Hello,

We are a small firm that builds tape-fed assembly machines to order, each for one customer. We need a grip-and-feed module: a small motorised linear stage whose head takes hold of a tape, pulls it forward by a set length, lets go and runs back. Our machine has the tape's track, and a clamp that holds the tape on the return run. We would take 40 modules a year, in small lots, and aim at 3,000 euros each.

The tape is up to 12 mm wide and anything from foil to 1 mm thick. The feed is any length up to 70 mm, in steps of 0.01 mm or finer, at 50 mm/s. A full feed and return should take 4 s at most. The grip must pull a load of 0.5 kg. On the way back, nothing may come nearer than 0.4 mm to either face of the tape. Our stop button cuts the motor's supply and dumps the air, and a gripped tape must then stay gripped. Expect two million feeds a year, indoors and dry, behind our interlocked guard.

The module stands on our plate with four M5 screws, 82 x 61 mm apart. The tape runs along the 82 mm side. Its underside is 94.5 mm above the plate, and its middle is 0.5 mm to one side of the pattern's centre line. The plate ends 5 mm past one pair of holes, and beyond it you may hang 5 mm below its face. There is room for 280 mm length, 130 mm width and 135 mm height above the plate. Please stay under 3 kg, because one person changes the module.

We have 24 V, air at 5 bar in 4 mm tube, and a 26-way ribbon. Our cable carrier ends in two M3 screws 8 mm apart. We want separate signals for "open" and "shut". Whatever touches the tape must be replaceable in ten minutes with the module in place.

Regards

## Design

## What the tape asks for

A 0.5 kg load pulls with 4.9 N. I allow a friction of 0.6 on each of two rubber faces, so a pinch of 10 N holds 2 x 0.6 x 10 = 12 N. The grip has to survive a loss of air, so a spring must make the pinch, and air may only move the jaws. Both faces of the tape must be cleared, so both jaws must move.

## Choosing the feed and the grip

| Choice | Taken | Alternatives, and why they lose |
|---|---|---|
| Feed | Ball screw slide with stepper | An air cylinder between stops gives one length for each setting. |
| Screw lead | 1 mm: 1/500 = 0.002 mm a step | A 6 mm lead gives 6/500 = 0.012 mm, coarser than 0.01. |
| Rail | 150 mm | The block takes 42 and the buffers 22, which leaves 86 of travel. A 100 mm rail leaves 36. |
| Slide | Bought complete and aligned | Separate rail, screw and bearings need aligning 40 times a year, which works against the price. |
| Jaw drive | One air vane turning two cams | Two cylinders would need their timing set. A gripper closed by air lets go when the air is dumped. |
| Upper jaw | On a ball guide | On a lever 13.5 mm long, 1 mm of tape would tilt its pad by 4 degrees. |
| Lower jaw | On a lever | It always shuts at the same height, so it tilts only when open. A second guide would add cost for nothing. |

## Two jaws from one quarter turn

The vane's shaft carries a cam at each end. The front cam lifts the upper jaw's carriage, and the rear cam holds the lower jaw's lever up. Each cam rises 2 mm in 70 degrees and then dwells, which leaves 20 degrees of the 90-degree swing. With the jaws shut, the lever's roller stands 20 degrees inside the dwell. Its force then passes through the shaft's axis and cannot turn it, so the grip stays shut without air.

The upper roller stands 0.5 mm clear of its cam when the empty jaws are shut, so the spring's force goes into the pads. That leaves 1.5 mm of lift, and 0.5 mm over a 1 mm tape. The lever swings 4.8 degrees, which drops the nearest edge of the lower pad's flat by 10.2 x sin 4.8° = 0.86 mm.

Each spring has 18 coils of 0.6 mm wire, 1.24 N/mm, stretched 7.5 mm: 9.3 N. With the lift's own weight of about 1 N, the pinch is 10 N.

## What each axis needs and has

| Axis | Needed | Available |
|---|---|---|
| Slide | 5 N of tape and 1.35 kg x 1 m/s² = 1.4 N, together 6.4 N; spinning up the rotor takes about 0.014 N m more, which is worth 80 N | 0.05 N m at 3,000 rpm x 2π x 0.9 / 1 mm = 280 N |
| Vane | 13 N on a 3 mm lever of the cam: 0.04 N m | 0.3 N m at 5 bar, of which I count on 0.24 |

The motor's torque at speed is an estimate. The coupling carries 0.35 N m and sees 0.1 at the driver's current limit. That limit gives 560 N at the buffers, or 3.3 MPa on their 169 mm². I expect them to yield 1.5 mm.

The drive has force to spare, so the head can be steel, whose short M2 to M3 threads stand repeated service.

## From the plate up to the tape

The base is 6 mm thick, the slide 20, the sub-plate 12 and the deck 6. The deck's top is therefore 44 mm above your plate, and the pads meet 50.5 mm higher.

- **Base:** the rail's screws reach 5.7 mm into it. Twice the thickness would add 0.46 kg to about 2.7 and pass the 3 kg limit.
- **Sub-plate:** 12 mm carries the deck 2 mm over the motor housing.
- **Motor:** it stands in line, because 280 mm of length allows it. Its 42 mm frame hangs 2.5 mm below your plate's face, beyond the plate's end.
- **Board:** it stands over the jaws on four posts, clear of the tape.

## Materials and processes for forty a year

No piece we make needs a casting or moulding tool, which serves the price. One cam drawing serves both ends of the shaft, because the shaft's flat lies midway between the two rollers' working angles.

| Pieces | Material | Process |
|---|---|---|
| Base, adapter, sub-plate, deck, upright, column, carriage, follower block, jaws, bracket, lever, arm, home bracket | Steel C45, nickel plated | Milled; inside corners take the cutter's radius |
| Cams | Stainless 420 | Milled, hardened, ground |
| Roller stud, collar and pin, anchor pins, spring posts | Stainless 303 | Turned |
| Lift plate, sensor plate, flags, top plate | Stainless 304 | Laser-cut flat; the shaft flag's square hole is broached |
| Springs | Stainless 304 | Coiled |
| Posts | Brass C360, nickel plated | Turned from hexagon bar |
| Pivot bush | Phosphor bronze | Turned |
| Column cover | Acetal | Milled |
| Jaw pads | Nitrile rubber | Cut from strip |
| Board | FR4 | Etched and soldered |

Bought complete are the slide, coupling, five-phase motor, vane actuator, 7 mm ball guide, speed controllers, photo sensors and the 4 x 9 mm ball bearings used as rollers. The actuator's rear shaft end is ordered squared and tapped, so that the flag cannot slip.

## Signals, wires and air

A flag on the vane's shaft darkens one photo sensor at "open" and another at "shut". The board is to give each its own output, which stays off if its sensor is unplugged; its circuit is not drawn yet. A third sensor finds the slide's home position.

The ribbon and two hoses arrive in your carrier, which screws to two M3 holes in the deck's edge. Two speed controllers throttle the vane's exhaust. The five motor leads stay on the fixed side and end in a plug for a five-phase driver in your cabinet. The home sensor's three wires end in a plug on that side too. That driver and the 5/2 air valve are not part of the module; whether you will supply them is still to be asked.

## Assembly, and changing the jaws

1. The slide goes on the base against two pins, followed by coupling, adapter, motor and home sensor.
2. Sub-plate, deck, upright, actuator, cams, flag and the "shut" sensor follow.
3. The lift and the lever are built on the bench. The lift goes on the deck against two pins, the lever on a bracket that stands over two more. The upper jaw is screwed on after them.
4. Springs, remaining sensor, controllers and tubes go on, and last the posts, top plate and board.

One screw holds each jaw. A key reaches the upper one through a 5 mm hole in board and top plate, and the lower one from behind the lever. The pads are bonded in, so jaw and pad are changed together.

## Check against the brief

| Target | Verdict |
|---|---|
| Feed 70 mm | Met: 86 mm between buffers, 82 with 2 mm kept at each end |
| Step 0.01 mm | Met: 0.002 mm |
| 50 mm/s | To be tested: about 86 N, plus the drag of slide and carrier, against an estimated 280. The motor's torque curve is needed before release |
| Cycle 4 s | To be tested: 2 x 1.4 s of travel and 2 x 0.2 s of swing make 3.2 s, plus ramps |
| Pull 0.5 kg | To be tested: 12 N at a friction of 0.6; oil on the tape would lower it |
| Tape 12 mm wide, foil to 1 mm | Met: its edge passes 1.5 mm from the carriage |
| Clearance 0.4 mm | Not shown: the drawn sizes give 0.5 above a 1 mm tape, 0.86 below. Above, only 0.1 is left for tolerances and the rubber's thickness. These must be added up; if they exceed it, the cams need more rise or the pads grinding to height. The gap is then to be measured |
| Grip held without air | Met by the dwell: the lever's roller stands 20 degrees inside it, so the pinch cannot turn the shaft |
| Two million feeds a year | To be tested. At 70 mm they make 280 million screw turns and 4 million swings; the lives of slide, vane seals and springs are to be worked out first |
| Mounting, tape line, carrier | Met: M5 holes 82 x 61 apart; tape's underside 94.5 up, its middle 0.5 off centre; M3 holes 8 apart |
| Ribbon, air | Met: 26-way header, controllers for 4 mm tube; at 5 bar the vane needs 0.04 of 0.24 N m |
| 280 x 130 x 135 mm | Met: 252 x 118 x 121, without loose leads |
| 5 mm below the plate | Met: 2.5 |
| 3 kg | Met by estimate: 2.4 kg at first, nearer 2.7 when the pieces are added up; to be weighed |
| Separate signals | To be tested: each has its own sensor, but the board's circuit is not drawn yet |
| Jaws changed in ten minutes | To be tested |
| 3,000 euros | Not costed: prices for the bought units and the milled pieces are still to be had |

These weak spots stay open, and I have yet to hear whether you can work with them:

- At the motor end the deck stops 2 mm from the motor adapter. A full-force stop on the buffer leaves about 0.5 mm. If the buffers yield more than I expect, the driver's current limit must come down.
- With 1 mm tape the lower jaw sinks about 0.1 mm before the upper one lets go.
- The slide has no encoder, so lost steps show only at the next homing. If that is too late for you, the motor needs one.
- "Shut" reports the shaft's position, not that a tape is there.
- A spare motor needs plain holes on a 34 mm square, where most motors of this frame have tapped holes on 31.

design.py (build123d, millimetres) builds the pieces and their assembly, and ends with product, the parts list, where each made piece names the folder of its shop programs. Its other words: bodies: what moves as one, the first standing still; joins: how the copies of a body hold; joints: a tree, each at 0 in the pose drawn; stops: copies that meet at the end of a range; couples: gears, screws, belts and cables; followers: pushed along until they touch; springs: their two ends; cables: drawn only; order: each copy with the way it comes from, and how far; show: about six seconds of the product at work; stands: false if it is held, hung or bolted down; mounted: what a wall, door or bench holds; part_of: the larger machine; yearly: how many are made in a year; spec: the ratings, loads, sizes and flows of such a product; drives: what moves each axis; tools: tool points with their payload; unit: two parts of one bought reducer or screw. Part 1 of 3:

FILE: design.py
import math

from build123d import *


X, Y, Z = Vector(1, 0, 0), Vector(0, 1, 0), Vector(0, 0, 1)
O = Vector(0, 0, 0)
CUT = Mode.SUBTRACT
RISING = (Align.CENTER, Align.CENTER, Align.MIN)

# ---- Fasteners and fits
PITCH = {1.6: 0.35, 2: 0.4, 2.5: 0.45, 3: 0.5, 4: 0.7, 5: 0.8}
CLEAR = {2: 2.4, 2.5: 2.9, 3: 3.4, 5: 5.5}
COUNTERBORE = {2: 4.2, 2.5: 5, 3: 6}
CAP_HEAD = {1.6: (3, 1.5), 2: (3.8, 1.5), 2.5: (4.5, 2), 3: (5.5, 2.5)}  # ISO 4762: head, key
PAN_HEAD = {1.6: (3.2, 1.3), 2: (4, 1.6), 2.5: (5, 2.1), 3: (5.6, 2.4)}  # ISO 7045: head, height
NUT = {3: (5.5, 2.4), 4: (7, 3.2)}  # ISO 4032: across flats, height
B684 = (4, 5.6, 9, 4)  # bore, inner ring, outside, width
B695 = (5, 7.6, 13, 4)
LEAD_IN = 0.3
PRESS, PIN_PRESS = 0.03, 0.02  # a turned shank, and a dowel, is this much over its reamed hole
RUN = 0.02  # the play of a ground shaft or pin
BOND = 0.03  # the gap that retaining compound fills
SLIP = 0.04  # a pilot or tongue is this much under its seat
SLOT_PLAY = 0.12  # the slots for the lift's rail and the upper jaw are this much wider than these
CORNER = 0.5  # chamfer on the upright corners of plates
INSIDE_R, SEAT_R = 2, 1.6  # milled inside corners, and those of small pockets
SHEET = 1.5
KNURLS, KNURL_DEPTH = 24, 0.1  # round the heads of the screws at the motor end

# ---- Base and rail: x = 0 is the rail's motor end
BASE_L, BASE_W, BASE_T = 148, 70, 6
BASE_Z = 2.5  # the motor hangs this far below the face that the host carries
BASE_NOTCH_L, BASE_NOTCH_W = 19, 5.5
BASE_HOLES = [Vector(x, y, BASE_T) for x in (61.5, 143.5) for y in (-30.5, 30.5)]  # M5 clearance, to the host
BASE_RECESS_D, BASE_RECESS_DEPTH = 13, 3
RAIL_L, RAIL_W, RAIL_H, RAIL_CHAMFER = 150, 40, 16.5, 0.8
RAIL_DATUM_H, RAIL_RELIEF = 6.5, 0.4  # the ground datum strip along each side
CHANNEL_W, RAIL_FLOOR = 27, 5.5
RAIL = Vector(-RAIL_L, 0, BASE_Z + BASE_T)
RAIL_HOLES = [Vector(x, y, 0) for x in (15, 75, 135) for y in (-9, 9)]  # KR20 pattern 18 x 60
RAIL_SEAT = 2.3  # floor left under a screw head
RAIL_TAP_DEPTH = 7.5
SCREW_H = 12.5
AXIS_Z = RAIL.Z + SCREW_H
END_HOLES = [Vector(0, y, z) for y in (-16.5, 16.5) for z in (0, -9)]  # from the screw's axis
END_DOWELS = [Vector(0, y, -9.7) for y in (-10.5, 10.5)]  # they hold each housing's bearing on the nut's axis
PIN_D, PIN_L, PIN_PROUD = 2, 8, 3
RAIL_PINS = [Vector(x, (RAIL_W + PIN_D) / 2, 0) for x in (15, 135)]  # the rail's datum strip lies against them

# ---- Guide block and ball screw
BLOCK_X, BLOCK_L, BLOCK_W, BLOCK_PAD_W = -107, 33, 26, 23
BLOCK_UNDER, BLOCK_SHOULDER, BLOCK_TOP = -6.5, 5.8, 7.5  # from the screw's axis
BLOCK_HOLES = [Vector(x, y, 0) for x in (-10, 10) for y in (-9, 9)]  # KR20 block pattern
BLOCK_TAP_DEPTH = 5
RETURN_CAP_T, WIPER_T = 3.5, 1
BLOCK_END = BLOCK_L / 2 + RETURN_CAP_T + WIPER_T
BALL_D, BALLS, BALL_Z, BALL_TURN_R = 2.4, 30, -4, 2  # one circuit a side
BALL_Y = (CHANNEL_W + BLOCK_W) / 4
RETURN_TUBE_D, RETURN_TUBE_SPAN, RETURN_TUBE_Z = 1.6, 7, (3.6, 6.2)  # the nut's ball return
WIPER_HOLES = [Vector(0, y, 2.5) for y in (-11, 11)]
NIPPLE = Vector(0, -7, 3.8)
SCREW_D, SCREW_LEAD, SCREW_GROOVE = 6, 1, 0.13
SCREW_FAR, SCREW_TAIL = -152.5, 4.3  # shoulder and journal at the far end
SCREW_THREAD, SCREW_FINE, SCREW_TIP, SCREW_TIP_D = (13.5, 21), 0.5, 30.5, 4  # the drive end
BUFFER_D, BUFFER_BORE, BUFFER_L, BUFFER_SPIGOT, BUFFER_SPIGOT_D = 10.5, 6.8, 11, 2, 9.4
BUFFER_W = 25  # 169 mm2 of urethane give 1.5 under the drive's 560 N, half of the sub-plate's way to the housing
STROKE = (BUFFER_L - RAIL_L - BLOCK_X + BLOCK_END, -BUFFER_L - BLOCK_X - BLOCK_END)

# ---- Housings: heights from the screw's axis
HOUSING_L, HOUSING_W, HOUSING_UNDER, HOUSING_TOP = 50, 39.6, -12, 17.5
HOUSING_STEP_L, HOUSING_STEP_TOP = 8.5, 15.2
FLANGE_T, WALL_T, LEG_X = 7.5, 11, 38
WINDOW_SILL, WINDOW_TOP, WINDOW_R, HOUSING_EDGE, LEG_CHAMFER = 0.5, 11, 0.4, 0.4, 1.2
WAIST_W, TOP_POCKET_W, LOW_POCKET_W, POCKET_R = 26.5, 28, 23.5, 2.1
SIDE_HOLES = [Vector(3.8, 0, z) for z in (-4, 8)]  # the upper one on the far side only
PILOT_D = 22  # the pilot of a 42 mm motor
RETAINER_SPIGOT, RETAINER_GAP = 1, 0.5  # its spigot clamps the outer rings while its flange stands clear of the wall
RETAINER_X = WALL_T + RETAINER_GAP
COLLAR_X = RETAINER_X - RETAINER_SPIGOT
BEARING_X = COLLAR_X - 2 * B695[3]
RETAINER_W, RETAINER_T, RETAINER_BORE, RETAINER_PITCH = 19, 2.5, 10.5, 13
COLLAR_D, COLLAR_L = 7.2, 4.5
LOCKNUT_AF, LOCKNUT_L = 10, 5
END_T, END_TOP, END_BOSS_D, END_BOSS_T, END_SEAT_DEPTH, END_LIP_D = 5, 7, 13, 9, 7, 7
ADAPTER_T, ADAPTER_BORE, ADAPTER_SPIGOT, ADAPTER_RECESS = 6, 16, 1.5, 2.5
COUPLING_X, COUPLING_D, HUB_L, COUPLING_MID = 22.5, 13, 8, 5
HUB_SCREW = Vector(-4.3, 1.5, 3)
COUPLING_END = COUPLING_X + 2 * HUB_L + COUPLING_MID
HUB_KEY_D = 3  # the way to the motor hub's clamp screw through the housing's far side

# ---- Stepper motor: lengths from its mounting face
MOTOR_X = HOUSING_L + ADAPTER_T
# The flange has plain holes on a 34 square, not the tapped 31 square of most 42 mm motors
MOTOR_W, MOTOR_FLAT, MOTOR_PITCH, MOTOR_FLANGE, MOTOR_PILOT_L = 42, 20.4, 34, 3, 2
STATOR_AT, STATOR_L, REAR_CAP_L, REAR_PAD_W, REAR_PAD_T = 9.5, 15, 11.5, 26, 1.2
MOTOR_SHAFT_D, MOTOR_SHAFT_OUT = 5, 20
MOTOR_CORNER_R, MOTOR_BLEND = 2.5, 0.6
TIE_HOLES = [Vector(x, y, 0) for x in (-18.3, 18.3) for y in (-8.6, 8.6)]
TIE_RECESS_D, TIE_RECESS_DEPTH, TIE_L = 6, 1.5, 30
LEAD_NOTCH_W = 6.6
POLES, POLE_W, SHOE_W, YOKE_BORE, COIL_ROOM_D, COIL_ROOM_L = 10, 3, 5.4, 35, 36, 4
COIL_R, COIL_BUILD = (12.6, 16.6), 1.8
ROTOR_D, ROTOR_TEETH, AIR_GAP, MAGNET_D, MAGNET_T = 22, 50, 0.1, 19, 2
MOTOR_BEARINGS_AT, WAVE_T = (1, 29), 0.5
TERMINAL_R, TERMINAL_L = 16.5, 9
MOTOR_PLUG_T, MOTOR_PLUG_L = 4.5, 7
MOTOR_PLUG = Vector(90, -58, MOTOR_PLUG_T / 2)

# ---- Sub-plate and deck
SUB = Vector(BLOCK_X, 0, AXIS_Z + BLOCK_TOP)
SUB_X, SUB_Y, SUB_T = (-23, 29), (-25, 38), 12
SUB_STEP_X, SUB_STEP_H, SUB_LIP = 25, 5, 1.5
DECK_T = 6
DECK = SUB + Z * (SUB_T + DECK_T)
DECK_X, DECK_Y, SHELF_X, SHELF_Y = (-23, 55.5), (-39, 48), 80, 3
DECK_HOLES = [Vector(x, y, 0) for x in (-2, 20) for y in (-21.5, 33)]  # the far pair
DECK_SINK = 3.3
DECK_DOWELS = [Vector(-17, -10, 0), Vector(9, 27, 0)]
DOWEL_D, DOWEL_L, DOWEL_SUNK = 4, 10, 6
CARRIER_HOLES = [Vector(x, DECK_Y[1], -DECK_T / 2) for x in (67, 75)]  # M3, for the moving end of the host's cable carrier
EDGE_TAP_DEPTH = 5.5

# ---- Vane actuator: lengths from its mounting face
VANE = Vector(-92.5, -7.5, DECK.Z + 20)
VANE_D, VANE_L, VANE_SEAM, VANE_PCD, SWING = 36, 22.5, 11.5, 30, 90
VANE_BOSS_D, VANE_BOSS_FRONT, VANE_BOSS_REAR, VANE_TAP_DEPTH = 12, 4, 1.5, 6
VANE_SHAFT_D, VANE_SHAFT, FLAT_DEPTH, FLAT_ANGLE = 5, (-17.5, 38.8), 0.5, 135
FLAT_ENDS = (-5, 25.5)
VANE_SQUARE = 3.5  # the shaft's rear end: it clocks the flag, which is clamped on its shoulder
CHAMBER_D, CHAMBER_L, VANE_HUB_D, VANE_T, VANE_SEAL, VANE_SQUEEZE = 24, 12, 8, 4, 1, 0.28
SHOE_HALF_ANGLE, SHOE_WING_L = 16, 5
VANE_BUSH_D, VANE_BUSH_L, VANE_RING_CORD, VANE_GLAND = 8, 3.5, 1, (6.6, 1.4)
VANE_TIE_ANGLES = (60, 180, 300)
PORT_AT, PORT_ANGLE, PORT_FACE_R, PORT_DEPTH, PORT_BORE = 16.5, 25, 17.4, 4, 1.6  # M5 ports
BARB_COLLAR_D, BARB_COLLAR_L, BARB_L = 6.2, 2, 5
TUBE_D, TUBE_BORE = 4, 2.5
UPRIGHT = Vector(VANE.X, VANE.Y, DECK.Z)
UPRIGHT_T, UPRIGHT_FOOT_W, FOOT_T = 3, 10.5, 5
UPRIGHT_HOLES = [Vector(x, -6.8, 0) for x in (-14.5, 14.5)]

# ---- Cams and rollers
CAM_R, CAM_HIGH, CAM_T, CAM_HUB_D, CAM_HUB_L, CAM_STEP_ANGLE = 6.5, 8.5, 5.5, 12, 5.5, -25
CAM_RISE_ANGLE = 70
OVERTRAVEL = 0.5  # with the empty jaws shut, the lift's roller stands this far clear of its cam
LIFT = CAM_HIGH - CAM_R - OVERTRAVEL
ROLLER_Z = VANE.Z + CAM_R + OVERTRAVEL + B684[2] / 2
CAM_WASHER = (5.3, 10, 1)  # ISO 7089; it spaces the rear cam from the flag
FLAG_Y = VANE.Y + FLAT_ENDS[1] + CAM_HUB_L + CAM_T + CAM_WASHER[2]
# Each blade darkens its own sensor over the last 6 to 8 degrees at its end of the swing
OPEN_BLADE = [(3, 14.5), (3, 21.5), (9.5, 21.5), (9.5, 28.5), (-2.5, 28.5), (-2.5, 12)]
SHUT_BLADE = [(-7, 4), (-22, -5), (-22, -11.5), (-14, -11.5), (-6, -5)]
FLAG_OUTLINE = [*SHUT_BLADE, (-2, -8), (4, -8), (13, -1), (13, 0.5), (10, 4.5), *OPEN_BLADE]
FLAG_NOTCH, FLAG_NOTCH_R = (10.8, 2.4), 2
FLAG_SQUARE = VANE_SQUARE + 0.1

# ---- Lift: column, ball guide, carriage, plate, follower and upper jaw
COLUMN = Vector(-122.5, -24, DECK.Z)  # the middle of the face that takes the guide
COLUMN_W, COLUMN_T, COLUMN_H, COLUMN_FOOT_W, COLUMN_FOOT_H = 13, 8, 45, 16, 10
COLUMN_FOOT_Y = -14.5
COLUMN_HOLES = [Vector(x, -11.2, 0) for x in (-3, 5.5)]
COLUMN_WASHER = (2.7, 6, 0.5)  # ISO 7089
COLUMN_PINS = [Vector((COLUMN_W + PIN_D) / 2, y, 0) for y in (-4.2, -1)]
GUIDE_W, GUIDE_T, GUIDE_L, GUIDE_AT, GUIDE_SEAT, GUIDE_FLOOR = 7, 4.8, 40, 25, 1, 2.5  # MGN7 rail
GUIDE_HOLES = [Z * z for z in (-15, 0, 15)]
SLIDER_W, SLIDER_H, SLIDER_L, SLIDER_CAP, SLIDER_SKIRT, SLIDER_TAP_DEPTH = 17, 8, 21.8, 4.5, 1.5, 2.5  # MGN7H block
SLIDER_HOLES = [Vector(x, 0, z) for x in (-6, 6) for z in (-6.5, 6.5)]  # MGN7H pattern
GUIDE_RACE_H, GUIDE_RACE_R = 3.2, 0.7  # its ball tracks
CARRIAGE = COLUMN + (0, SLIDER_H - GUIDE_SEAT, 27.5)
CARRIAGE_T = 10
LIFT_ROOM = COLUMN.Z + COLUMN_H - CARRIAGE.Z - SLIDER_L / 2 - SLIDER_CAP  # then the cover keeps the block on its rail
CARRIAGE_DATUM = 18.8  # the underside of its arm, on which the follower block bears
CARRIAGE_OUTLINE = [(-8.5, -14), (8.5, -14), (8.5, CARRIAGE_DATUM), (34, CARRIAGE_DATUM), (34, 25.5), (-2.5, 25.5), (-2.5, 17), (-8.5, 17)]
CARRIAGE_PIN = Vector(1.5, 0, 22.5)
COVER_H, COVER_WALL, COVER_REACH, COVER_SIDE = 24, 1.5, 4.5, 9.5
COVER_HOLES = [Vector(-COLUMN_W / 2, -4.5, z) for z in (-15.5, -10)]  # from the column's top
FOLLOWER = Vector(VANE.X, CARRIAGE.Y, ROLLER_Z)
FOLLOWER_W, FOLLOWER_T, FOLLOWER_BAR_X, FOLLOWER_BAR_Z = 8, 5.5, (-9, 10.5), (7.2, CARRIAGE.Z + CARRIAGE_DATUM - ROLLER_Z)
PLATE_T = 2
PLATE_OUTLINE = [(-22.5, 13.5), (-9.5, 13.5), (-9.5, 6.8), (29.5, 6.8), (31.5, 9), (31.5, 12.5), (29.5, 14.5), (14.5, 14.5), (14.5, 21.5), (-22.5, 21.5)]
PLATE_UPPER_HOLES = [Vector(x, 0, 17.7) for x in (-17, -5.5)]
PLATE_LOWER_HOLES = [Vector(x, 0, 10.6) for x in (-5.5, 7)]
PLATE_EYE, PLATE_EYE_D = Vector(28, 0, 10), 2
STUD_FLANGE_D, STUD_FLANGE_T, STUD_THREAD_END, STUD_L = 5.4, 1.5, 12.5, 16
ROLLER_COLLAR_D, ROLLER_COLLAR_L = 8.2, 2.3
ANCHOR_D, ANCHOR_NECK_D, ANCHOR_NECK_L, ANCHOR_HEAD_L = 3, 2, 1.5, 1.5
ANCHOR_L, ANCHOR_SHANK_L = 8, 4
JAW_X, JAW_W, JAW_Y = -104, 12, (-3.5, 4.5)  # for tape up to 12 wide and from foil to 1 thick
PAD_L, PAD_T, PAD_SEAT, RAMP_ANGLE = 10, 1.5, 0.5, 30  # rubber faces, ramped at both ends
PAD_W, PAD_PROUD = JAW_Y[1] - JAW_Y[0], PAD_T - PAD_SEAT
PAD_FLAT = PAD_L - 2 * PAD_PROUD / math.tan(math.radians(RAMP_ANGLE))
PAD_SECTION = [(-PAD_L / 2, 0), (PAD_L / 2, 0), (PAD_L / 2, PAD_SEAT), (PAD_FLAT / 2, PAD_T), (-PAD_FLAT / 2, PAD_T), (-PAD_L / 2, PAD_SEAT)]
UPPER_JAW = Vector(JAW_X, -10.5, DECK.Z + 51.5)  # under its screw
UPPER_JAW_T, UPPER_JAW_HEEL, UPPER_JAW_SINK = 4, 3.5, 2.6
PINCH = Vector(JAW_X, sum(JAW_Y) / 2, UPPER_JAW.Z - PAD_PROUD)  # where the pads meet; the tape runs along X through here

# ---- Lever, its follower arm and the lower jaw
PIVOT = Vector(-117.5, 17.5, DECK.Z + 44.7)  # on the lever's near face
LEVER_L, LEVER_H, LEVER_T, LEVER_BOSS_D = 34.5, 6.6, 8.5, 9
LEVER_ARM = VANE.X - PIVOT.X
LEVER_SWING = 4.8
BUSH_D, BUSH_BORE, BUSH_FLANGE_D, BUSH_FLANGE_T = 6, 4, 8, 1.3
SHOULDER_L = 10  # of the pivot screw
ARM_W, ARM_T, ARM_H, ARM_INSET, ARM_BOSS, ARM_SHOULDER = 7, 3, 18.5, 3, 0.5, 2
ARM = Vector(VANE.X, PIVOT.Y + ARM_INSET, ROLLER_Z + LIFT)
ARM_PIN = Vector(ARM_W / 2, 0, 4)
ARM_SCREW = Vector(0, ARM_T, PIVOT.Z - ARM.Z)
ROLLER_PIN_HEAD = 0.9
LOWER_JAW_AT, LOWER_JAW_W, LOWER_JAW_SEAT, LOWER_JAW_UNDER = 8, 6, 1, -2.4
LOWER_JAW = PIVOT + (LOWER_JAW_AT, LOWER_JAW_SEAT, 0)
BRACKET = Vector(PIVOT.X, PIVOT.Y - BUSH_FLANGE_T, DECK.Z)
BRACKET_W, BRACKET_T, BRACKET_FOOT_L = 8, 11, 8
BRACKET_HOLES = [Vector(-8.6, y, 0) for y in (-8.2, -2.8)]
BRACKET_DOWELS, BRACKET_DOWEL_DEPTH = [Vector(-4.5, -8.7, 0), Vector(1.7, -2.3, 0)], 3.5

# ---- Springs
# 1.24 N/mm, stretched 7.5: 9.3 N, and with the lift's weight a pinch of 10 N. Lengths are inside the loops
SPRING_D, SPRING_WIRE, SPRING_COILS, SPRING_FREE, SPRING_L = 4.3, 0.6, 18, 18, 25.5
SPRING_LEAN = (10, 5)  # front, rear
SPRING_TOPS = [FOLLOWER + PLATE_EYE - (0, PLATE_T / 2, PLATE_EYE_D / 2), ARM + ARM_PIN + (ANCHOR_L - ANCHOR_HEAD_L - ANCHOR_NECK_L / 2, 0, ANCHOR_NECK_D / 2)]
SPRING_FEET = [top - Z.rotate(Axis.Y, -lean) * SPRING_L for top, lean in zip(SPRING_TOPS, SPRING_LEAN)]
SPRING_POST_OVER, SPRING_POST_UNDER, SPRING_POST_PLAIN, SPRING_POST_EYE = 2.2, 20, 7, 1.4  # from the eye
SPRING_POST_TAB_T, SPRING_POST_TAB_L = 1.5, 4.5  # the flats at the eye
SPRING_POSTS = [foot - Z * SPRING_POST_EYE / 2 for foot in SPRING_FEET]

# ---- Sensors
SENSOR = Vector(-68.5, FLAG_Y + SHEET / 2, DECK.Z + PLATE_T)  # jaws open
SHUT_SENSOR = Vector(-110.5, SENSOR.Y, DECK.Z)
SENSOR_T, SENSOR_W, SENSOR_H, SENSOR_SLOT, SENSOR_SLOT_DEPTH = 6.4, 13, 13, 3.6, 9
SENSOR_FOOT_X, SENSOR_FOOT_W, SENSOR_FOOT_H = (-6, 1), 27, 6.5
SENSOR_HOLES = [Vector(-3, y, 0) for y in (-11, 11)]
SENSOR_SOCKET = Vector(-9, 6.5, 8)  # the socket's floor
PLUG_T, PLUG_W, PLUG_L, PLUG_PITCH, PLUG_GRIP, SOCKET_WALL = 3.6, 6.4, 8.5, 2, 3.5, 0.7
SENSOR_PLATE_OUTLINE = [(12, -21.5), (22.5, -21.5), (22.5, -8), (5, -8), (5, 14), (-7, 14), (-7, -15), (12, -15)]
SENSOR_PLATE_HOLES = [Vector(15.5, -18.2, 0), Vector(9.5, -11.5, 0)]
HOME_FLAG = Vector(-59, DECK_Y[1], DECK.Z - DECK_T / 2)
HOME_FLAG_W, HOME_FLAG_H = 30, 34
HOME_FLAG_HOLES = [X * x for x in (-9, 9)]
HOME_SENSOR = Vector(SIDE_HOLES[0].X - SENSOR_HOLES[0].X, HOME_FLAG.Y + SHEET / 2, AXIS_Z - 14)
HOME_BRACKET = Vector(SIDE_HOLES[0].X, HOUSING_W / 2, HOME_SENSOR.Z)
HOME_BRACKET_X, HOME_BRACKET_L, HOME_BRACKET_H, HOME_BRACKET_T, HOME_BRACKET_R = (-3.5, 6.5), 50, 26, 4, 3.5
HOME_BRACKET_HOLES = [Z * (AXIS_Z + p.Z - HOME_BRACKET.Z) for p in SIDE_HOLES]

# ---- Speed controllers: lengths from the needle
VALVES = [Vector(-16.5, y, DECK.Z) for y in (13.5, 31.5)]
VALVE_D, VALVE_ENDS, VALVE_AXIS, VALVE_NECK, VALVE_NECK_D = 10, (-21, 17.5), 5.2, (-10, -4), 8.6
VALVE_BOSS_D, VALVE_BOSS_H, VALVE_SEAT_D, VALVE_SOCKET = 10.6, 12, 6, 9.5
VALVE_PAD, VALVE_FRAME, VALVE_SEAT_T, VALVE_FOOT_D, VALVE_FOOT_H = 4.5, 0.4, 1.5, 7.5, 1.5
VALVE_EAR_X, VALVE_EAR_PITCH, VALVE_EAR_W, VALVE_EAR_H, VALVE_EAR_R = -13.8, 12.6, 5, 11, 1
COLLET_D, COLLET_T, COLLET_GAP, COLLET_SLEEVE_D, COLLET_DEPTH, COLLET_BITE = 9.2, 1.5, 1, 6, 5, 0.15
GLAND_AF, GLAND_H, GLAND_DEPTH, NEEDLE_D = 7, 2.5, 3.5, 3
NEEDLE_NUT_AT, NEEDLE_NUT_D, NEEDLE_NUT_T, KNOB_D, KNOB_H = 17, 7.8, 2, 5, 3.3
NEEDLE_NUT_HUB_D, NEEDLE_NUT_HUB_L = 5, 1
STUB_L, STUB_DROOP = 11.5, 2.8
LOWER_TUBE_WAY = [11, 12]  # how far it holds its course at each end, and its guide points between
UPPER_TUBE_WAY = [22, (-46, 28, 68), (-57, 30, 67), 12]  # no bend under the tube's least radius of 10

# ---- Posts, top plate and board
POST_AF, POST_L, POST_STUD, POST_TAP_DEPTH, POST_TURN = 5.5, 59.5, 5.5, 7, -15
POST_RELIEF_D, POST_RELIEF_L = 2.3, 1.5
POST_WASHER = (3.2, 6, 0.5)  # ISO 7092
TOP = Vector(-80.5, -0.5, DECK.Z + POST_WASHER[2] + POST_L)  # the middle of the board's holes
BOARD_HOLES = [Vector(x, y, 0) for x, y in ((26, -35), (-26, -35), (26, 35), (-26, 35))]
POSTS = [*BOARD_HOLES[:3], Vector(-46, 35, 0)]
JAW_KEY, JAW_KEY_D = Vector(UPPER_JAW.X - TOP.X, UPPER_JAW.Y - TOP.Y, 0), 5  # the way to the upper jaw's screw through board and plate
TOP_X, TOP_Y = (-49.5, 31), (-43.5, 42.5)
SPACER_L, SPACER_TAP_DEPTH = 5, 4
BOARD = TOP + Z * (SHEET + SPACER_L)
BOARD_X, BOARD_Y, BOARD_T, BOARD_HOLE_D = (-33.5, 31.5), (-39.5, 40.5), 1.6, 3.2
HEADER = Vector(18.5, 11, BOARD_T)  # the middle of its rear row of pins; DIN 41651, 26 ways
HEADER_WAYS, HEADER_PITCH, HEADER_W, HEADER_H, HEADER_BODY, HEADER_WALL = 13, 2.54, 40.6, 8.8, (4.4, 13.2), 1.1
HEADER_EAR_H, HEADER_PIN, HEADER_PIN_TIP, HEADER_TAIL = 2.2, 0.64, 12.3, 3.5
HEADER_WINDOW_X, HEADER_WINDOW_Z = (6.4, 10.4), (2.3, 6.5)  # in the far end wall
HEADER_COLUMNS = [Y * (k - (HEADER_WAYS - 1) / 2) * HEADER_PITCH for k in range(HEADER_WAYS)]
HEADER_ROWS = [(HEADER_H + HEADER_PITCH) / 2, (HEADER_H - HEADER_PITCH) / 2]
TEST_LOOPS = [Vector(x, y, BOARD_T) for x, y in ((-20.5, -33), (-22.5, -29.5), (26.5, -21))]
LOOP_WIRE, LOOP_D, LOOP_H, BEAD_D, BEAD_H = 0.5, 2.6, 5.5, 2.8, 1.8
SOLDER_TABS = [Vector(x, y, BOARD_T) for x, y in ((19.5, -32.5), (25.5, -27))]
TAB_W, TAB_H, TAB_T, TAB_EYE, TAIL_W, TAIL_L = 3.8, 6.5, 0.5, 1.2, 0.8, 3.2
BOARD_SOCKETS = [Vector(x, 34, BOARD_T) for x in (6, -5)]  # open, shut: under each socket's floor
LOOM = Vector(-65.5, 46, 0)  # where the sensors' wires rise
CLIP_BORE, CLIP_T, CLIP_W, CLIP_REACH = 3.2, 0.8, 6, 5.5
CLIP = Vector(-85, LOOM.Y - CLIP_REACH, DECK.Z)  # under its screw
CLIP_EYE = Vector(0, CLIP_REACH, CLIP_BORE / 2 + CLIP_T)
HOME_CLIP = HOME_BRACKET + (sum(HOME_BRACKET_X) / 2, HOME_BRACKET_L - 4, 0)  # it leads the home sensor's wires away from the flag
HOME_PLUG = Vector(30, HOME_CLIP.Y + CLIP_REACH, PLUG_T / 2)


# ======== Features
def span(u, v, radius=0, mode=Mode.ADD):
    """A rectangle from u[0] to u[1] and from v[0] to v[1]."""
    with Locations((sum(u) / 2, sum(v) / 2)):
        if radius:
            RectangleRounded(u[1] - u[0], v[1] - v[0], radius, mode=mode)
        else:
            Rectangle(u[1] - u[0], v[1] - v[0], mode=mode)


def both(width):
    return (-width / 2, width / 2)


def outline(corners, mode=Mode.ADD):
    turning = sum(a[0] * b[1] - a[1] * b[0] for a, b in zip(corners, [*corners[1:], corners[0]]))
    Polygon(*(corners if turning > 0 else corners[::-1]), align=None, mode=mode)


def corners_at(sketch, *places):
    return [sketch.vertices().sort_by_distance((*place, 0))[0] for place in places]


def polar(radius, angle, z=0):
    return (X * radius).rotate(Axis.Z, angle) + Z * z


def half_section(corners):
    """The (radius, z) outline of a turned piece."""
    with BuildSketch(Plane.XZ) as section:
        outline(corners)
    return section.sketch.faces()


def bore(places, way, d, depth, point=False, lead=0):
    """Holes from each place along way, with a drill's point or a lead-in."""
    with Locations(*[Plane(origin=place, z_dir=way) for place in places]):
        Cylinder(d / 2, depth, align=RISING, mode=CUT)
        if lead:
            Cone(d / 2 + lead, d / 2, lead, align=RISING, mode=CUT)
        if point:
            with Locations((0, 0, depth)):
                Cone(d / 2, 0, 0.3 * d, align=RISING, mode=CUT)


def blind_thread(places, way, d, depth):
    bore(places, way, d, depth)
    bore(places, way, d - PITCH[d], depth + 3 * PITCH[d], point=True)


def counterbored(places, way, d, thickness, sink):
    bore(places, way, CLEAR[d], thickness)
    bore(places, way, COUNTERBORE[d], sink)


def moved(places, by):
    return [place + by for place in places]


def square(pitch):
    return [Vector(x, y, 0) for x in both(pitch) for y in both(pitch)]


def disc(d, start, end, mode=Mode.ADD):
    with Locations((0, 0, start)):
        Cylinder(d / 2, end - start, align=RISING, mode=mode)


def hexagon(across, z=0):
    with BuildSketch(Plane.XY.offset(z)) as section:
        RegularPolygon(across / 2, 6, major_radius=False)
    return section.sketch


def hexagon_bar(across, length):
    """A hexagon with its corners turned off at 30 degrees at both ends."""
    extrude(hexagon(across), length)
    r, run = across / 2, 0.1 * across
    drop = run * math.tan(math.radians(30))
    revolve(half_section([(0, 0), (r - 0.05, 0), (r + run, drop), (r + run, length - drop), (r - 0.05, length), (0, length)]), Axis.Z, mode=Mode.INTERSECT)


def fluted(d, flutes, flute_d):
    with BuildSketch() as section:
        Circle(d / 2)
        with PolarLocations(d / 2, flutes):
            Circle(flute_d / 2, mode=CUT)
    return section.sketch


# ======== Standard parts
def shank(d, length):
    return [(0, -length), (0.38 * d, -length), (d / 2, 0.12 * d - length), (d / 2, 0)]


def make_cap_screw(d, length, washer=0, knurls=0):
    head, key = CAP_HEAD[d]
    with BuildPart() as screw:
        top = d + washer
        revolve(half_section([*shank(d, length - washer), (head / 2, 0), (head / 2, top - 0.1 * d), (0.455 * head, top), (0, top)]), Axis.Z)
        if washer:
            disc(head + 0.4, 0, washer)
        if knurls:
            with BuildSketch(Plane.XY.offset(top)), PolarLocations(head / 2, knurls):
                RegularPolygon(KNURL_DEPTH, 4)
            extrude(amount=-0.8 * d, mode=CUT)
        extrude(hexagon(key, top), -0.55 * d, mode=CUT)
    return screw.part


def make_pan_screw(d, length):
    head, high = PAN_HEAD[d]
    with BuildPart() as screw:
        revolve(half_section([*shank(d, length), (head / 2, 0), (head / 2, high), (0, high)]), Axis.Z)
        fillet(screw.edges().sort_by(Axis.Z)[-1], high / 2)
        with BuildSketch(Plane.XY.offset(high)):
            Rectangle(head / 2, d / 5)
            Rectangle(d / 5, head / 2)
        extrude(amount=-0.6 * high, mode=CUT)
    return screw.part


def make_set_screw(d, length):
    with BuildPart() as screw:
        revolve(half_section([*shank(d, length), (0, 0)]), Axis.Z)
        extrude(hexagon(d / 2), -0.39 * d, mode=CUT)
    return screw.part


def make_nut(d):
    with BuildPart() as nut:
        hexagon_bar(*NUT[d])
        Hole(d / 2)
    return nut.part


def make_dowel(d, length):
    with BuildPart() as dowel:
        disc(d, 0, length)
        chamfer(dowel.edges().filter_by(GeomType.CIRCLE), d / 10)
    return dowel.part


def make_ring(inside, outside, length):
    with BuildPart() as ring:
        disc(outside, 0, length)
        Hole(inside / 2)
    return ring.part


def make_inner_ring(size):
    return make_ring(size[0], size[1], size[3])


def make_outer_ring(size):
    with BuildPart() as ring:
        disc(size[2], 0, size[3])
        chamfer(ring.edges().filter_by(GeomType.CIRCLE), 0.15)
        Hole(size[1] / 2 + 0.03)
    return ring.part


def make_shoulder_screw():
    reach = SHOULDER_L
    with BuildPart() as screw:
        r = (BUSH_BORE - RUN) / 2
        revolve(half_section([*shank(3, 6), (r, 0), (r, reach), (3.5, reach), (3.5, reach + 2.7), (3.2, reach + 3), (0, reach + 3)]), Axis.Z)
        extrude(hexagon(2, reach + 3), -1.8, mode=CUT)
    return screw.part


# ======== Base and slide
def make_base_plate():
    with BuildPart() as plate:
        with BuildSketch() as plan:
            neck = BASE_W - 2 * BASE_NOTCH_W
            span((0, BASE_L), both(neck))
            span((BASE_NOTCH_L, BASE_L), both(BASE_W))
            fillet(corners_at(plan, *[(BASE_NOTCH_L, y) for y in both(neck)]), 3.5)
            chamfer(corners_at(plan, *[(x, y) for x in (BASE_NOTCH_L, BASE_L) for y in both(BASE_W)], *[(0, y) for y in both(neck)]), CORNER)
        extrude(amount=BASE_T)
        bore(BASE_HOLES, -Z, CLEAR[5], BASE_T)
        bore(BASE_HOLES, -Z, BASE_RECESS_D, BASE_RECESS_DEPTH)
        bore(RAIL_HOLES, Z, 3, BASE_T)
        bore(moved(RAIL_PINS, Z * BASE_T), -Z, PIN_D + BOND, BASE_T, lead=LEAD_IN)
    return plate.part


def make_rail():
    with BuildPart() as rail:
        with BuildSketch(Plane.YZ) as section:
            span(both(RAIL_W - 2 * RAIL_RELIEF), (0, RAIL_H))
            chamfer(section.vertices().group_by(Axis.Y)[-1], RAIL_CHAMFER)
            span(both(RAIL_W), (0, RAIL_DATUM_H))
            chamfer(corners_at(section, *[(y, RAIL_DATUM_H) for y in both(RAIL_W)]), LEAD_IN)
            span(both(CHANNEL_W), (RAIL_FLOOR, RAIL_H), mode=CUT)
            with Locations(*[(y, SCREW_H + BALL_Z) for y in both(2 * BALL_Y)]):
                Circle(BALL_D / 2 + 0.02, mode=CUT)
        extrude(amount=RAIL_L)
        counterbored(moved(RAIL_HOLES, Z * RAIL_FLOOR), -Z, 3, RAIL_FLOOR, RAIL_FLOOR - RAIL_SEAT)
        for end, way in ((0, X), (RAIL_L, -X)):
            bore(moved(END_HOLES, (end, 0, SCREW_H)), way, 3, RAIL_TAP_DEPTH)
            bore(moved(END_DOWELS, (end, 0, SCREW_H)), way, PIN_D, PIN_L / 2)
    return rail.part


def block_section(hole):
    with BuildSketch(Plane.YZ) as section:
        span(both(BLOCK_W), (BLOCK_UNDER, BLOCK_SHOULDER))
        Circle(hole / 2, mode=CUT)
    return section.sketch


def make_guide_block():
    with BuildPart() as block:
        with BuildSketch(Plane.YZ):
            span(both(BLOCK_W), (BLOCK_UNDER, BLOCK_SHOULDER))
            span(both(BLOCK_PAD_W), (0, BLOCK_TOP))
            Circle(SCREW_D / 2 + 0.05, mode=CUT)  # the nut's balls and track
            with Locations(*[(side * y, BALL_Z) for side in (-1, 1) for y in (BALL_Y, BALL_Y - 2 * BALL_TURN_R)]):
                Circle(BALL_D / 2 + 0.02, mode=CUT)
        extrude(amount=BLOCK_L / 2, both=True)
        with BuildSketch(Plane.XY.offset(RETURN_TUBE_Z[0])):
            SlotCenterToCenter(RETURN_TUBE_SPAN, RETURN_TUBE_D + 0.1)
        extrude(amount=BLOCK_TOP, mode=CUT)
        bore(moved(BLOCK_HOLES, Z * BLOCK_TOP), -Z, 3, BLOCK_TAP_DEPTH)
        for side in (-1, 1):
            bore(moved(WIPER_HOLES, X * side * BLOCK_L / 2), X * -side, 1.6, 4.2)
    return block.part


def make_return_tube():
    low, high = RETURN_TUBE_Z
    left, right = both(RETURN_TUBE_SPAN)
    with BuildPart() as tube:
        with BuildLine(Plane.XZ):
            FilletPolyline((left, low), (left, high), (right, high), (right, low), radius=RETURN_TUBE_D)
        with BuildSketch(Plane(origin=(left, 0, low))):
            Circle(RETURN_TUBE_D / 2)
            Circle(RETURN_TUBE_D / 2 - 0.3, mode=CUT)
        sweep()
    return tube.part


def make_ball_circuit():
    with BuildPart() as circuit:
        with BuildSketch(mode=Mode.PRIVATE) as track:
            SlotCenterToCenter(BLOCK_L, 2 * BALL_TURN_R)
        with BuildSketch():
            SlotCenterToCenter(BLOCK_L, 2 * BALL_TURN_R + 0.6)  # the cage that links the balls
            SlotCenterToCenter(BLOCK_L, 2 * BALL_TURN_R - 0.6, mode=CUT)
        extrude(amount=0.3, both=True)
        with Locations(*[track.wire() @ ((k + 0.5) / BALLS) for k in range(BALLS)]):
            Sphere(BALL_D / 2)
    return circuit.part


def make_return_cap():
    with BuildPart() as cap:
        extrude(block_section(SCREW_D + 1), RETURN_CAP_T)
        with Locations(*[(0, y, BALL_Z) for y in both(2 * (BALL_Y - BALL_TURN_R))]):
            Torus(BALL_TURN_R, BALL_D / 2 + 0.04, rotation=(0, 0, 180), mode=CUT)
        bore(WIPER_HOLES, X, 1.6, RETURN_CAP_T)
        bore([NIPPLE], X, 3, RETURN_CAP_T)
    return cap.part


def make_wiper():
    with BuildPart() as wiper:
        extrude(block_section(SCREW_D + 0.2), WIPER_T)
        bore(WIPER_HOLES, X, 1.6, WIPER_T)
        bore([NIPPLE], X, 3, WIPER_T)
    return wiper.part


def make_grease_nipple():
    with BuildPart() as nipple:
        hexagon_bar(4, 1.5)
        disc(3, -3.5, 0)
        disc(2.4, 1.5, 3)
        with Locations((0, 0, 3.4)):
            Sphere(1.7)
        Hole(0.5)
    return nipple.part


def make_ball_screw():
    r, tail, seat, tip = SCREW_D / 2, B684[0] / 2, B695[0] / 2, SCREW_TIP_D / 2
    far = SCREW_FAR - SCREW_TAIL
    track = [corner for z in range(2 - RAIL_L, -1, SCREW_LEAD) for corner in ((r, z - 0.4), (r - SCREW_GROOVE, z - 0.1), (r - SCREW_GROOVE, z + 0.1), (r, z + 0.4))]
    with BuildPart() as screw:
        revolve(half_section([(0, far), (tail - LEAD_IN, far), (tail, far + LEAD_IN), (tail, SCREW_FAR), (r, SCREW_FAR), *track,
                              (r, BEARING_X), (seat, BEARING_X), (seat, SCREW_THREAD[1] - 0.5), (tip, SCREW_THREAD[1]),
                              (tip, SCREW_TIP - LEAD_IN), (tip - LEAD_IN, SCREW_TIP), (0, SCREW_TIP)]), Axis.Z)
    return screw.part


def make_buffer():
    """A pad that fills the channel under the grease nipple and the wiper's screws, with a collar round the ball screw."""
    with BuildPart() as buffer:
        with BuildSketch():
            span(both(BUFFER_W), (BLOCK_UNDER, 0), 1)
            Circle(BUFFER_D / 2)
        extrude(amount=BUFFER_L)
        disc(BUFFER_SPIGOT_D, -BUFFER_SPIGOT, 0)
        Hole(BUFFER_BORE / 2)
    return buffer.part


HOUSING_SIDES = [(moved(SIDE_HOLES[:1], Y * -HOUSING_W / 2), Y), (moved(SIDE_HOLES, Y * HOUSING_W / 2), -Y)]
RETAINER_HOLES = [Vector(0, p.X, p.Y) for p in square(RETAINER_PITCH)]


def make_motor_housing():
    with BuildPart() as housing:
        with BuildSketch(Plane.XZ):
            span((0, HOUSING_L), (HOUSING_UNDER, HOUSING_STEP_TOP))
            span((HOUSING_STEP_L, HOUSING_L), (0, HOUSING_TOP))
            span((WALL_T, LEG_X), (WINDOW_SILL, WINDOW_TOP), WINDOW_R, CUT)
        extrude(amount=HOUSING_W / 2, both=True)
        # Side bays for the screw heads
        with BuildSketch(Plane.XZ.offset(WAIST_W / 2), Plane.XZ.offset(-HOUSING_W / 2)):
            span((FLANGE_T, LEG_X), (HOUSING_UNDER - 2 * WINDOW_R, WINDOW_TOP), WINDOW_R)
            with Locations((LEG_X, HOUSING_UNDER)):
                RegularPolygon(LEG_CHAMFER, 4)
        extrude(amount=(HOUSING_W - WAIST_W) / 2, mode=CUT)
        # The coupling's room, open above and below
        with BuildSketch(Plane.XY.offset(WINDOW_SILL)):
            span((WALL_T, LEG_X), both(TOP_POCKET_W), 1)
        extrude(amount=HOUSING_TOP, mode=CUT)
        chamfer(housing.edges().group_by(Axis.Z)[-1], HOUSING_EDGE)
        with BuildSketch(Plane.XY.offset(WINDOW_SILL)):
            span((WALL_T, LEG_X), both(LOW_POCKET_W), POCKET_R)
        extrude(amount=HOUSING_UNDER - WINDOW_SILL, mode=CUT)
        bore([X * HOUSING_L], -X, PILOT_D, HOUSING_L - LEG_X + POCKET_R, lead=LEAD_IN)
        bore([X * WALL_T], -X, B695[2], WALL_T - BEARING_X, lead=LEAD_IN)
        bore([O], X, B684[2], BEARING_X, lead=LEAD_IN)
        bore(END_HOLES, X, CLEAR[3], HOUSING_L)
        bore(END_DOWELS, X, PIN_D, END_T)
        bore(RETAINER_HOLES, X, 2.5, WALL_T)
        bore([(COUPLING_END - HUB_SCREW.Z, HOUSING_W / 2, HUB_SCREW.X)], -Y, HUB_KEY_D, HOUSING_W / 2)
        for places, way in HOUSING_SIDES:
            blind_thread(places, way, 2.5, EDGE_TAP_DEPTH)
            bore(places, way, 2.5, HOUSING_EDGE, lead=LEAD_IN)
    return housing.part


def make_retainer():
    with BuildPart() as retainer:
        with BuildSketch():
            RectangleRounded(RETAINER_W, RETAINER_W, 2)
            with Locations(*square(RETAINER_PITCH)):
                Circle(CLEAR[2.5] / 2, mode=CUT)
        extrude(amount=RETAINER_T)
        disc(B695[2] - SLIP, -RETAINER_SPIGOT, 0)
        Hole(RETAINER_BORE / 2)
    return retainer.part


def make_bearing_collar():
    with BuildPart() as collar:
        disc(COLLAR_D, 0, COLLAR_L)
        bore([Z * COLLAR_L], -Z, B695[0] + 0.1, COLLAR_L, lead=LEAD_IN)
    return collar.part


def make_locknut():
    with BuildPart() as nut:
        hexagon_bar(LOCKNUT_AF, LOCKNUT_L)
        Hole(B695[0] / 2)  # M5 x 0.5
        bore([(0, LOCKNUT_AF / 2, LOCKNUT_L / 2)], -Y, 2.5, LOCKNUT_AF / 2)
    return nut.part


def make_end_housing():
    with BuildPart() as housing:
        with BuildSketch(Plane.YZ) as face:
            span(both(HOUSING_W), (HOUSING_UNDER, END_TOP))
            chamfer(face.vertices(), RAIL_CHAMFER)
        extrude(amount=-END_T)
        with BuildSketch(Plane.YZ):
            Circle(END_BOSS_D / 2)
        extrude(amount=-END_BOSS_T)
        bore([O], -X, B684[2], END_SEAT_DEPTH, lead=LEAD_IN)
        bore([O], -X, END_LIP_D, END_BOSS_T)
        bore(END_HOLES, -X, CLEAR[3], END_T)
        bore(END_DOWELS, -X, PIN_D, PIN_L / 2)
    return housing.part


def make_motor_adapter():
    with BuildPart() as adapter:
        with BuildSketch() as face:
            Rectangle(MOTOR_W, MOTOR_W)
            chamfer(face.vertices(), 1)
        extrude(amount=ADAPTER_T)
        disc(PILOT_D - SLIP, -ADAPTER_SPIGOT, 0)
        chamfer(adapter.edges().sort_by(Axis.Z)[0], LEAD_IN)
        bore([Z * ADAPTER_T], -Z, PILOT_D, ADAPTER_RECESS, lead=LEAD_IN)
        Hole(ADAPTER_BORE / 2)
        bore([*square(MOTOR_PITCH), *[(p.Y, p.Z, 0) for p in END_HOLES]], Z, 3, ADAPTER_T)
    return adapter.part


def make_coupling_hub(shaft):
    with BuildPart() as hub:
        disc(COUPLING_D, 0, HUB_L)
        chamfer(hub.edges().filter_by(GeomType.CIRCLE), LEAD_IN)
        bore([O], Z, shaft, HUB_L, lead=LEAD_IN)
        # The clamp's slit, and the cross slit that frees its jaw
        with BuildSketch():
            span((-COUPLING_D, 0), both(0.6))
        extrude(amount=2 * HUB_SCREW.Z, mode=CUT)
        with BuildSketch(Plane.XY.offset(2 * HUB_SCREW.Z - 0.5)):
            span((-COUPLING_D, 0), (0, COUPLING_D))
        extrude(amount=0.5, mode=CUT)
        bore([HUB_SCREW], Y, 3.2, COUPLING_D)
        bore([HUB_SCREW], -Y, 1.6, COUPLING_D)
    return hub.part


def make_coupling_discs():
    with BuildPart() as pack:
        disc(COUPLING_D - 4, 0, COUPLING_MID)
        disc(COUPLING_D, 1.2, COUPLING_MID - 1.2)
        for z in (0.45, COUPLING_MID - 0.75):
            disc(COUPLING_D - 0.4, z, z + 0.3)
        Hole(MOTOR_SHAFT_D / 2 + 0.4)
    return pack.part


# ======== Stepper motor
def motor_section(z=0):
    """Round above and below, with a flat lug for the tie screws on each side."""
    r = MOTOR_W / 2
    touch = polar(r, 2 * math.degrees(math.atan2(MOTOR_FLAT / 2, r)))
    half = [(touch.X, -touch.Y), (r, -MOTOR_FLAT / 2), (r, MOTOR_FLAT / 2), (touch.X, touch.Y)]
    with BuildSketch(Plane.XY.offset(z)) as section:
        with BuildLine():
            for side in (1, -1):
                Polyline(*[(side * x, side * y) for x, y in half])
                ThreePointArc((side * touch.X, side * touch.Y), (0, side * r), (-side * touch.X, side * touch.Y))
        make_face()
    return section.sketch


def make_motor_front_cap():
    with BuildPart() as cap:
        extrude(motor_section(), STATOR_AT, dir=Z)
        chamfer(cap.edges().group_by(Axis.Z)[-1], 0.2)
        with BuildSketch() as flange:
            RectangleRounded(MOTOR_W, MOTOR_W, MOTOR_CORNER_R)
        extrude(amount=MOTOR_FLANGE)
        # The cast blend between flange and body, spot-faced under the screw heads
        r = MOTOR_W / 2
        with BuildSketch(Plane.XZ):
            span((r - 1, r + MOTOR_BLEND), (MOTOR_FLANGE - 1, MOTOR_FLANGE + MOTOR_BLEND))
            with Locations((r + MOTOR_BLEND, MOTOR_FLANGE + MOTOR_BLEND)):
                Circle(MOTOR_BLEND, mode=CUT)
        revolve(axis=Axis.Z)
        extrude(flange.sketch, STATOR_AT, mode=Mode.INTERSECT)
        bore(moved(square(MOTOR_PITCH), Z * MOTOR_FLANGE), Z, CAP_HEAD[3][0] + 0.2, MOTOR_BLEND)
        disc(PILOT_D - SLIP, -MOTOR_PILOT_L, 0)
        disc(COIL_ROOM_D, STATOR_AT - COIL_ROOM_L, STATOR_AT, CUT)
        disc(B695[2], MOTOR_BEARINGS_AT[0], STATOR_AT, CUT)
        Hole(B695[1] / 2 + 0.7)
        bore(square(MOTOR_PITCH), Z, CLEAR[3], MOTOR_FLANGE)
        bore(moved(TIE_HOLES, Z * STATOR_AT), -Z, 2, 6)
    return cap.part


def make_stator():
    with BuildPart() as stator:
        extrude(motor_section(), STATOR_L, dir=Z)
        with BuildSketch():
            Circle(YOKE_BORE / 2)
            with PolarLocations(YOKE_BORE / 2, POLES):
                Rectangle(YOKE_BORE - ROTOR_D, POLE_W, mode=CUT)
            with PolarLocations(ROTOR_D / 2, POLES):
                Rectangle(2 * COIL_R[0] - ROTOR_D, SHOE_W, mode=CUT)
            Circle(ROTOR_D / 2 + AIR_GAP)
        extrude(amount=STATOR_L, mode=CUT)
        bore(TIE_HOLES, Z, 2.2, STATOR_L)
    return stator.part


def make_coil():
    with BuildPart() as coil:
        with BuildSketch(Plane.YZ):
            RectangleRounded(POLE_W + 2 * COIL_BUILD, STATOR_L + 2 * COIL_BUILD, COIL_BUILD)
            Rectangle(POLE_W, STATOR_L, mode=CUT)
        extrude(amount=COIL_R[1] - COIL_R[0])
    return coil.part


def make_insulator():
    with BuildPart() as insulator:
        with BuildSketch():
            Circle(COIL_ROOM_D / 2 - 0.1)
            span((0.5 - MOTOR_W / 2, 0), both(LEAD_NOTCH_W - 0.4))
            Circle(COIL_R[1] + 0.5, mode=CUT)
        extrude(amount=2.8)
        # The terminal strip that takes the five leads
        with BuildSketch(Plane.XY.offset(COIL_BUILD + 0.2)):
            span((-COIL_ROOM_D / 2, 1.5 - TERMINAL_R), both(LEAD_NOTCH_W - 0.4))
        extrude(amount=0.8)
        with BuildSketch(Plane.XY.offset(COIL_BUILD + 0.2)):
            span((-TERMINAL_R, 1.5 - TERMINAL_R), both(LEAD_NOTCH_W - 0.4))
        extrude(amount=TERMINAL_L - COIL_BUILD)
    return insulator.part


def make_motor_rear_cap():
    with BuildPart() as cap:
        extrude(motor_section(), REAR_CAP_L, dir=Z)
        chamfer(cap.edges().group_by(Axis.Z)[0] + cap.edges().group_by(Axis.Z)[-1], 0.35)
        with BuildSketch(Plane.XY.offset(REAR_CAP_L)):
            Circle(MOTOR_W / 2 - 1)
            Rectangle(REAR_PAD_W, MOTOR_W, mode=Mode.INTERSECT)
        extrude(amount=REAR_PAD_T)
        fillet(cap.edges().group_by(Axis.Z)[-1], MOTOR_BLEND)
        disc(COIL_ROOM_D, 0, COIL_ROOM_L, CUT)
        seat = MOTOR_BEARINGS_AT[1] + B695[3] + WAVE_T - STATOR_AT - STATOR_L
        disc(B695[2], 0, seat, CUT)
        with BuildSketch():
            span((-MOTOR_W, -REAR_PAD_W / 2 - 1), both(LEAD_NOTCH_W))
        extrude(amount=REAR_CAP_L, mode=CUT)
        bore(TIE_HOLES, Z, 2.2, REAR_CAP_L)
        bore(moved(TIE_HOLES, Z * REAR_CAP_L), -Z, TIE_RECESS_D, TIE_RECESS_DEPTH)
    return cap.part


def make_motor_shaft():
    with BuildPart() as shaft:
        disc(MOTOR_SHAFT_D, -MOTOR_SHAFT_OUT, MOTOR_BEARINGS_AT[1] + B695[3])
        chamfer(shaft.edges().filter_by(GeomType.CIRCLE), LEAD_IN)
        disc(MOTOR_SHAFT_D + 1.5, MOTOR_BEARINGS_AT[0] + B695[3], MOTOR_BEARINGS_AT[1])
    return shaft.part


def make_rotor_half():
    with BuildPart() as half:
        with BuildSketch():
            Circle(ROTOR_D / 2)
            with PolarLocations(ROTOR_D / 2, ROTOR_TEETH):
                Rectangle(1.4, 0.75, mode=CUT)
            Circle((MOTOR_SHAFT_D + 1.5) / 2, mode=CUT)
        extrude(amount=(STATOR_L - MAGNET_T) / 2)
    return half.part

# ======== Head frame
def make_sub_plate():
    with BuildPart() as plate:
        with BuildSketch(Plane.XY.offset(-SUB_LIP)) as plan:
            span(SUB_X, SUB_Y)
            chamfer(plan.vertices(), CORNER)
        extrude(amount=SUB_LIP + SUB_T)
        # The lip that is left bears on the block's datum side
        with BuildSketch():
            span(SUB_X, (SUB_Y[0], BLOCK_PAD_W / 2))
        extrude(amount=-SUB_LIP, mode=CUT)
        with BuildSketch(Plane.XY.offset(SUB_STEP_H)):
            span((SUB_STEP_X, SUB_X[1]), SUB_Y)
        extrude(amount=-SUB_T, mode=CUT)
        counterbored(moved(BLOCK_HOLES, Z * SUB_T), -Z, 3, SUB_T, SUB_T / 2)
        blind_thread(moved(DECK_HOLES, Z * SUB_T), -Z, 3, 7)
        bore(moved(DECK_DOWELS, Z * SUB_T), -Z, DOWEL_D - PIN_PRESS, SUB_T + SUB_LIP, lead=LEAD_IN)
        bore([on_deck(SPRING_POSTS[1]) - DECK + Z * SUB_T], -Z, CLEAR[3], 4, point=True)  # room for the rear spring post
    return plate.part


def on_deck(place):
    return Vector(place.X, place.Y, DECK.Z)


STOP_PINS = [*moved(COLUMN_PINS, COLUMN), UPRIGHT + ((VANE_D + PIN_D) / 2, -UPRIGHT_FOOT_W / 2, 0), *moved(BRACKET_DOWELS, BRACKET)]
DECK_EDGE_HOLES = [*moved(HOME_FLAG_HOLES, HOME_FLAG - DECK), *CARRIER_HOLES]


def make_deck():
    def under(*places):
        return [on_deck(place) - DECK for place in places]

    with BuildPart() as deck:
        with BuildSketch() as plan:
            span(DECK_X, DECK_Y)
            span((0, SHELF_X), (SHELF_Y, DECK_Y[1]))  # the valve shelf
            chamfer(plan.vertices().sort_by_distance((DECK_X[1], SHELF_Y, 0))[1:], CORNER)
            fillet(corners_at(plan, (DECK_X[1], SHELF_Y)), 3.2)
        extrude(amount=-DECK_T)
        counterbored(DECK_HOLES, -Z, 3, DECK_T, DECK_SINK)
        bore(DECK_DOWELS, -Z, DOWEL_D + RUN, DECK_T, lead=LEAD_IN)
        bore(under(*STOP_PINS), -Z, PIN_D + BOND, DECK_T, lead=LEAD_IN)
        bore(under(*moved(POSTS, TOP), *moved(UPRIGHT_HOLES, UPRIGHT), *SPRING_POSTS), -Z, 3, DECK_T)
        bore(under(CLIP, *moved(COLUMN_HOLES, COLUMN), *moved(BRACKET_HOLES, BRACKET), *moved(VALVES, (VALVE_EAR_X, VALVE_EAR_PITCH / 2, 0))), -Z, 2.5, DECK_T)
        bore(under(*moved(SENSOR_PLATE_HOLES, SENSOR), *moved(SENSOR_HOLES, SHUT_SENSOR)), -Z, 2, DECK_T)
        bore(under(*moved(SENSOR_HOLES, SENSOR)), -Z, CLEAR[3], PLATE_T, point=True)  # room for the sensor's screw tips
        blind_thread(DECK_EDGE_HOLES, -Y, 3, EDGE_TAP_DEPTH)
    return deck.part


VANE_HOLES = [Vector(p.X, 0, p.Y) for p in (polar(VANE_PCD / 2, angle) for angle in (0, 120, 240))]


def make_upright():
    centre = VANE - UPRIGHT
    with BuildPart() as upright:
        with BuildSketch(Plane.XZ):
            span(both(VANE_D), (0, centre.Z))
            with Locations((0, centre.Z)):
                Circle(VANE_D / 2)
        extrude(amount=UPRIGHT_T)
        with BuildSketch(Plane.XZ):
            span(both(VANE_D), (0, FOOT_T))
        extrude(amount=UPRIGHT_FOOT_W)
        bore([centre], -Y, VANE_BOSS_D, UPRIGHT_T, lead=LEAD_IN)
        bore(moved(VANE_HOLES, centre), -Y, CLEAR[3], UPRIGHT_T)
        bore([VANE_HOLES[2] + centre - Y * UPRIGHT_T], -Y, 6.5, UPRIGHT_FOOT_W)  # the lowest screw's head passes the foot
        bore(UPRIGHT_HOLES, Z, CLEAR[3], FOOT_T)
    return upright.part


# ======== Vane actuator
PORT_WAYS = [polar(1, angle) for angle in both(2 * PORT_ANGLE)]
CHAMBER = (VANE_SEAM - CHAMBER_L / 2, VANE_SEAM + CHAMBER_L / 2)
VANE_ANGLE = 180 - SWING / 2
VANE_RINGS_AT = (CHAMBER[0] - 1.5, CHAMBER[1] + 1.5)
VANE_BUSHES_AT = (-VANE_BOSS_FRONT, VANE_L + VANE_BOSS_REAR - VANE_BUSH_L)
VANE_TIES = [polar(VANE_PCD / 2, angle, VANE_L - 2.8) for angle in VANE_TIE_ANGLES]


def vane_half(start, end, boss, side):
    """What the body and its cover share: chamber, shaft bore, seal gland and bush seat."""
    r = VANE_D / 2
    revolve(half_section([(0, start), (r - LEAD_IN, start), (r, start + LEAD_IN), (r, end - LEAD_IN), (r - LEAD_IN, end), (0, end)]), Axis.Z)
    disc(VANE_BOSS_D - SLIP, *boss)
    disc(CHAMBER_D, *CHAMBER, CUT)
    disc(VANE_SHAFT_D + 0.2, *VANE_SHAFT, CUT)
    disc(VANE_GLAND[0], VANE_RINGS_AT[side] - VANE_GLAND[1] / 2, VANE_RINGS_AT[side] + VANE_GLAND[1] / 2, CUT)
    disc(VANE_BUSH_D, VANE_BUSHES_AT[side], VANE_BUSHES_AT[side] + VANE_BUSH_L, CUT)
    bore(VANE_TIES, -Z, 2.5, 13)


def make_vane_body():
    with BuildPart() as body:
        vane_half(0, VANE_SEAM, (-VANE_BOSS_FRONT, 0), 0)
        bore([(p.X, p.Z, 0) for p in VANE_HOLES], Z, 3, VANE_TAP_DEPTH)
    return body.part


def make_vane_cover():
    with BuildPart() as cover:
        vane_half(VANE_SEAM, VANE_L, (VANE_L, VANE_L + VANE_BOSS_REAR), 1)
        bore(VANE_TIES, Z, 4.7, VANE_L)
        for way in PORT_WAYS:
            mouth = way * PORT_FACE_R + Z * PORT_AT
            bore([mouth], way, BARB_COLLAR_D + 1, 2)
            bore([mouth], -way, 5, PORT_DEPTH)
            bore([mouth], -way, PORT_BORE, PORT_FACE_R - CHAMBER_D / 2 + 1)
    return cover.part


def make_vane_shaft():
    with BuildPart() as shaft:
        disc(VANE_SHAFT_D - RUN, *VANE_SHAFT)
        chamfer(shaft.edges().filter_by(GeomType.CIRCLE), 0.4)
        with BuildSketch(Plane.XY.offset(CHAMBER[0] + VANE_SEAL).rotated((0, 0, VANE_ANGLE))):
            Circle(VANE_HUB_D / 2 - VANE_SEAL)
            span((0, CHAMBER_D / 2 - VANE_SEAL), both(VANE_T - 2 * VANE_SEAL))
        extrude(amount=CHAMBER_L - 2 * VANE_SEAL)
        for start, end in zip(FLAT_ENDS, VANE_SHAFT):
            with BuildSketch(Plane.XY.offset(start).rotated((0, 0, -FLAT_ANGLE))):
                span((VANE_SHAFT_D / 2 - FLAT_DEPTH, VANE_SHAFT_D), both(VANE_SHAFT_D))
            extrude(amount=end - start, mode=CUT)
        with BuildSketch(Plane.XY.offset(FLAG_Y - VANE.Y).rotated((0, 0, -FLAT_ANGLE))):
            Circle(VANE_SHAFT_D)
            Rectangle(VANE_SQUARE, VANE_SQUARE, mode=CUT)
        extrude(amount=SHEET, mode=CUT)
        bore([Z * VANE_SHAFT[1]], -Z, 2.5, 6.5)
    return shaft.part
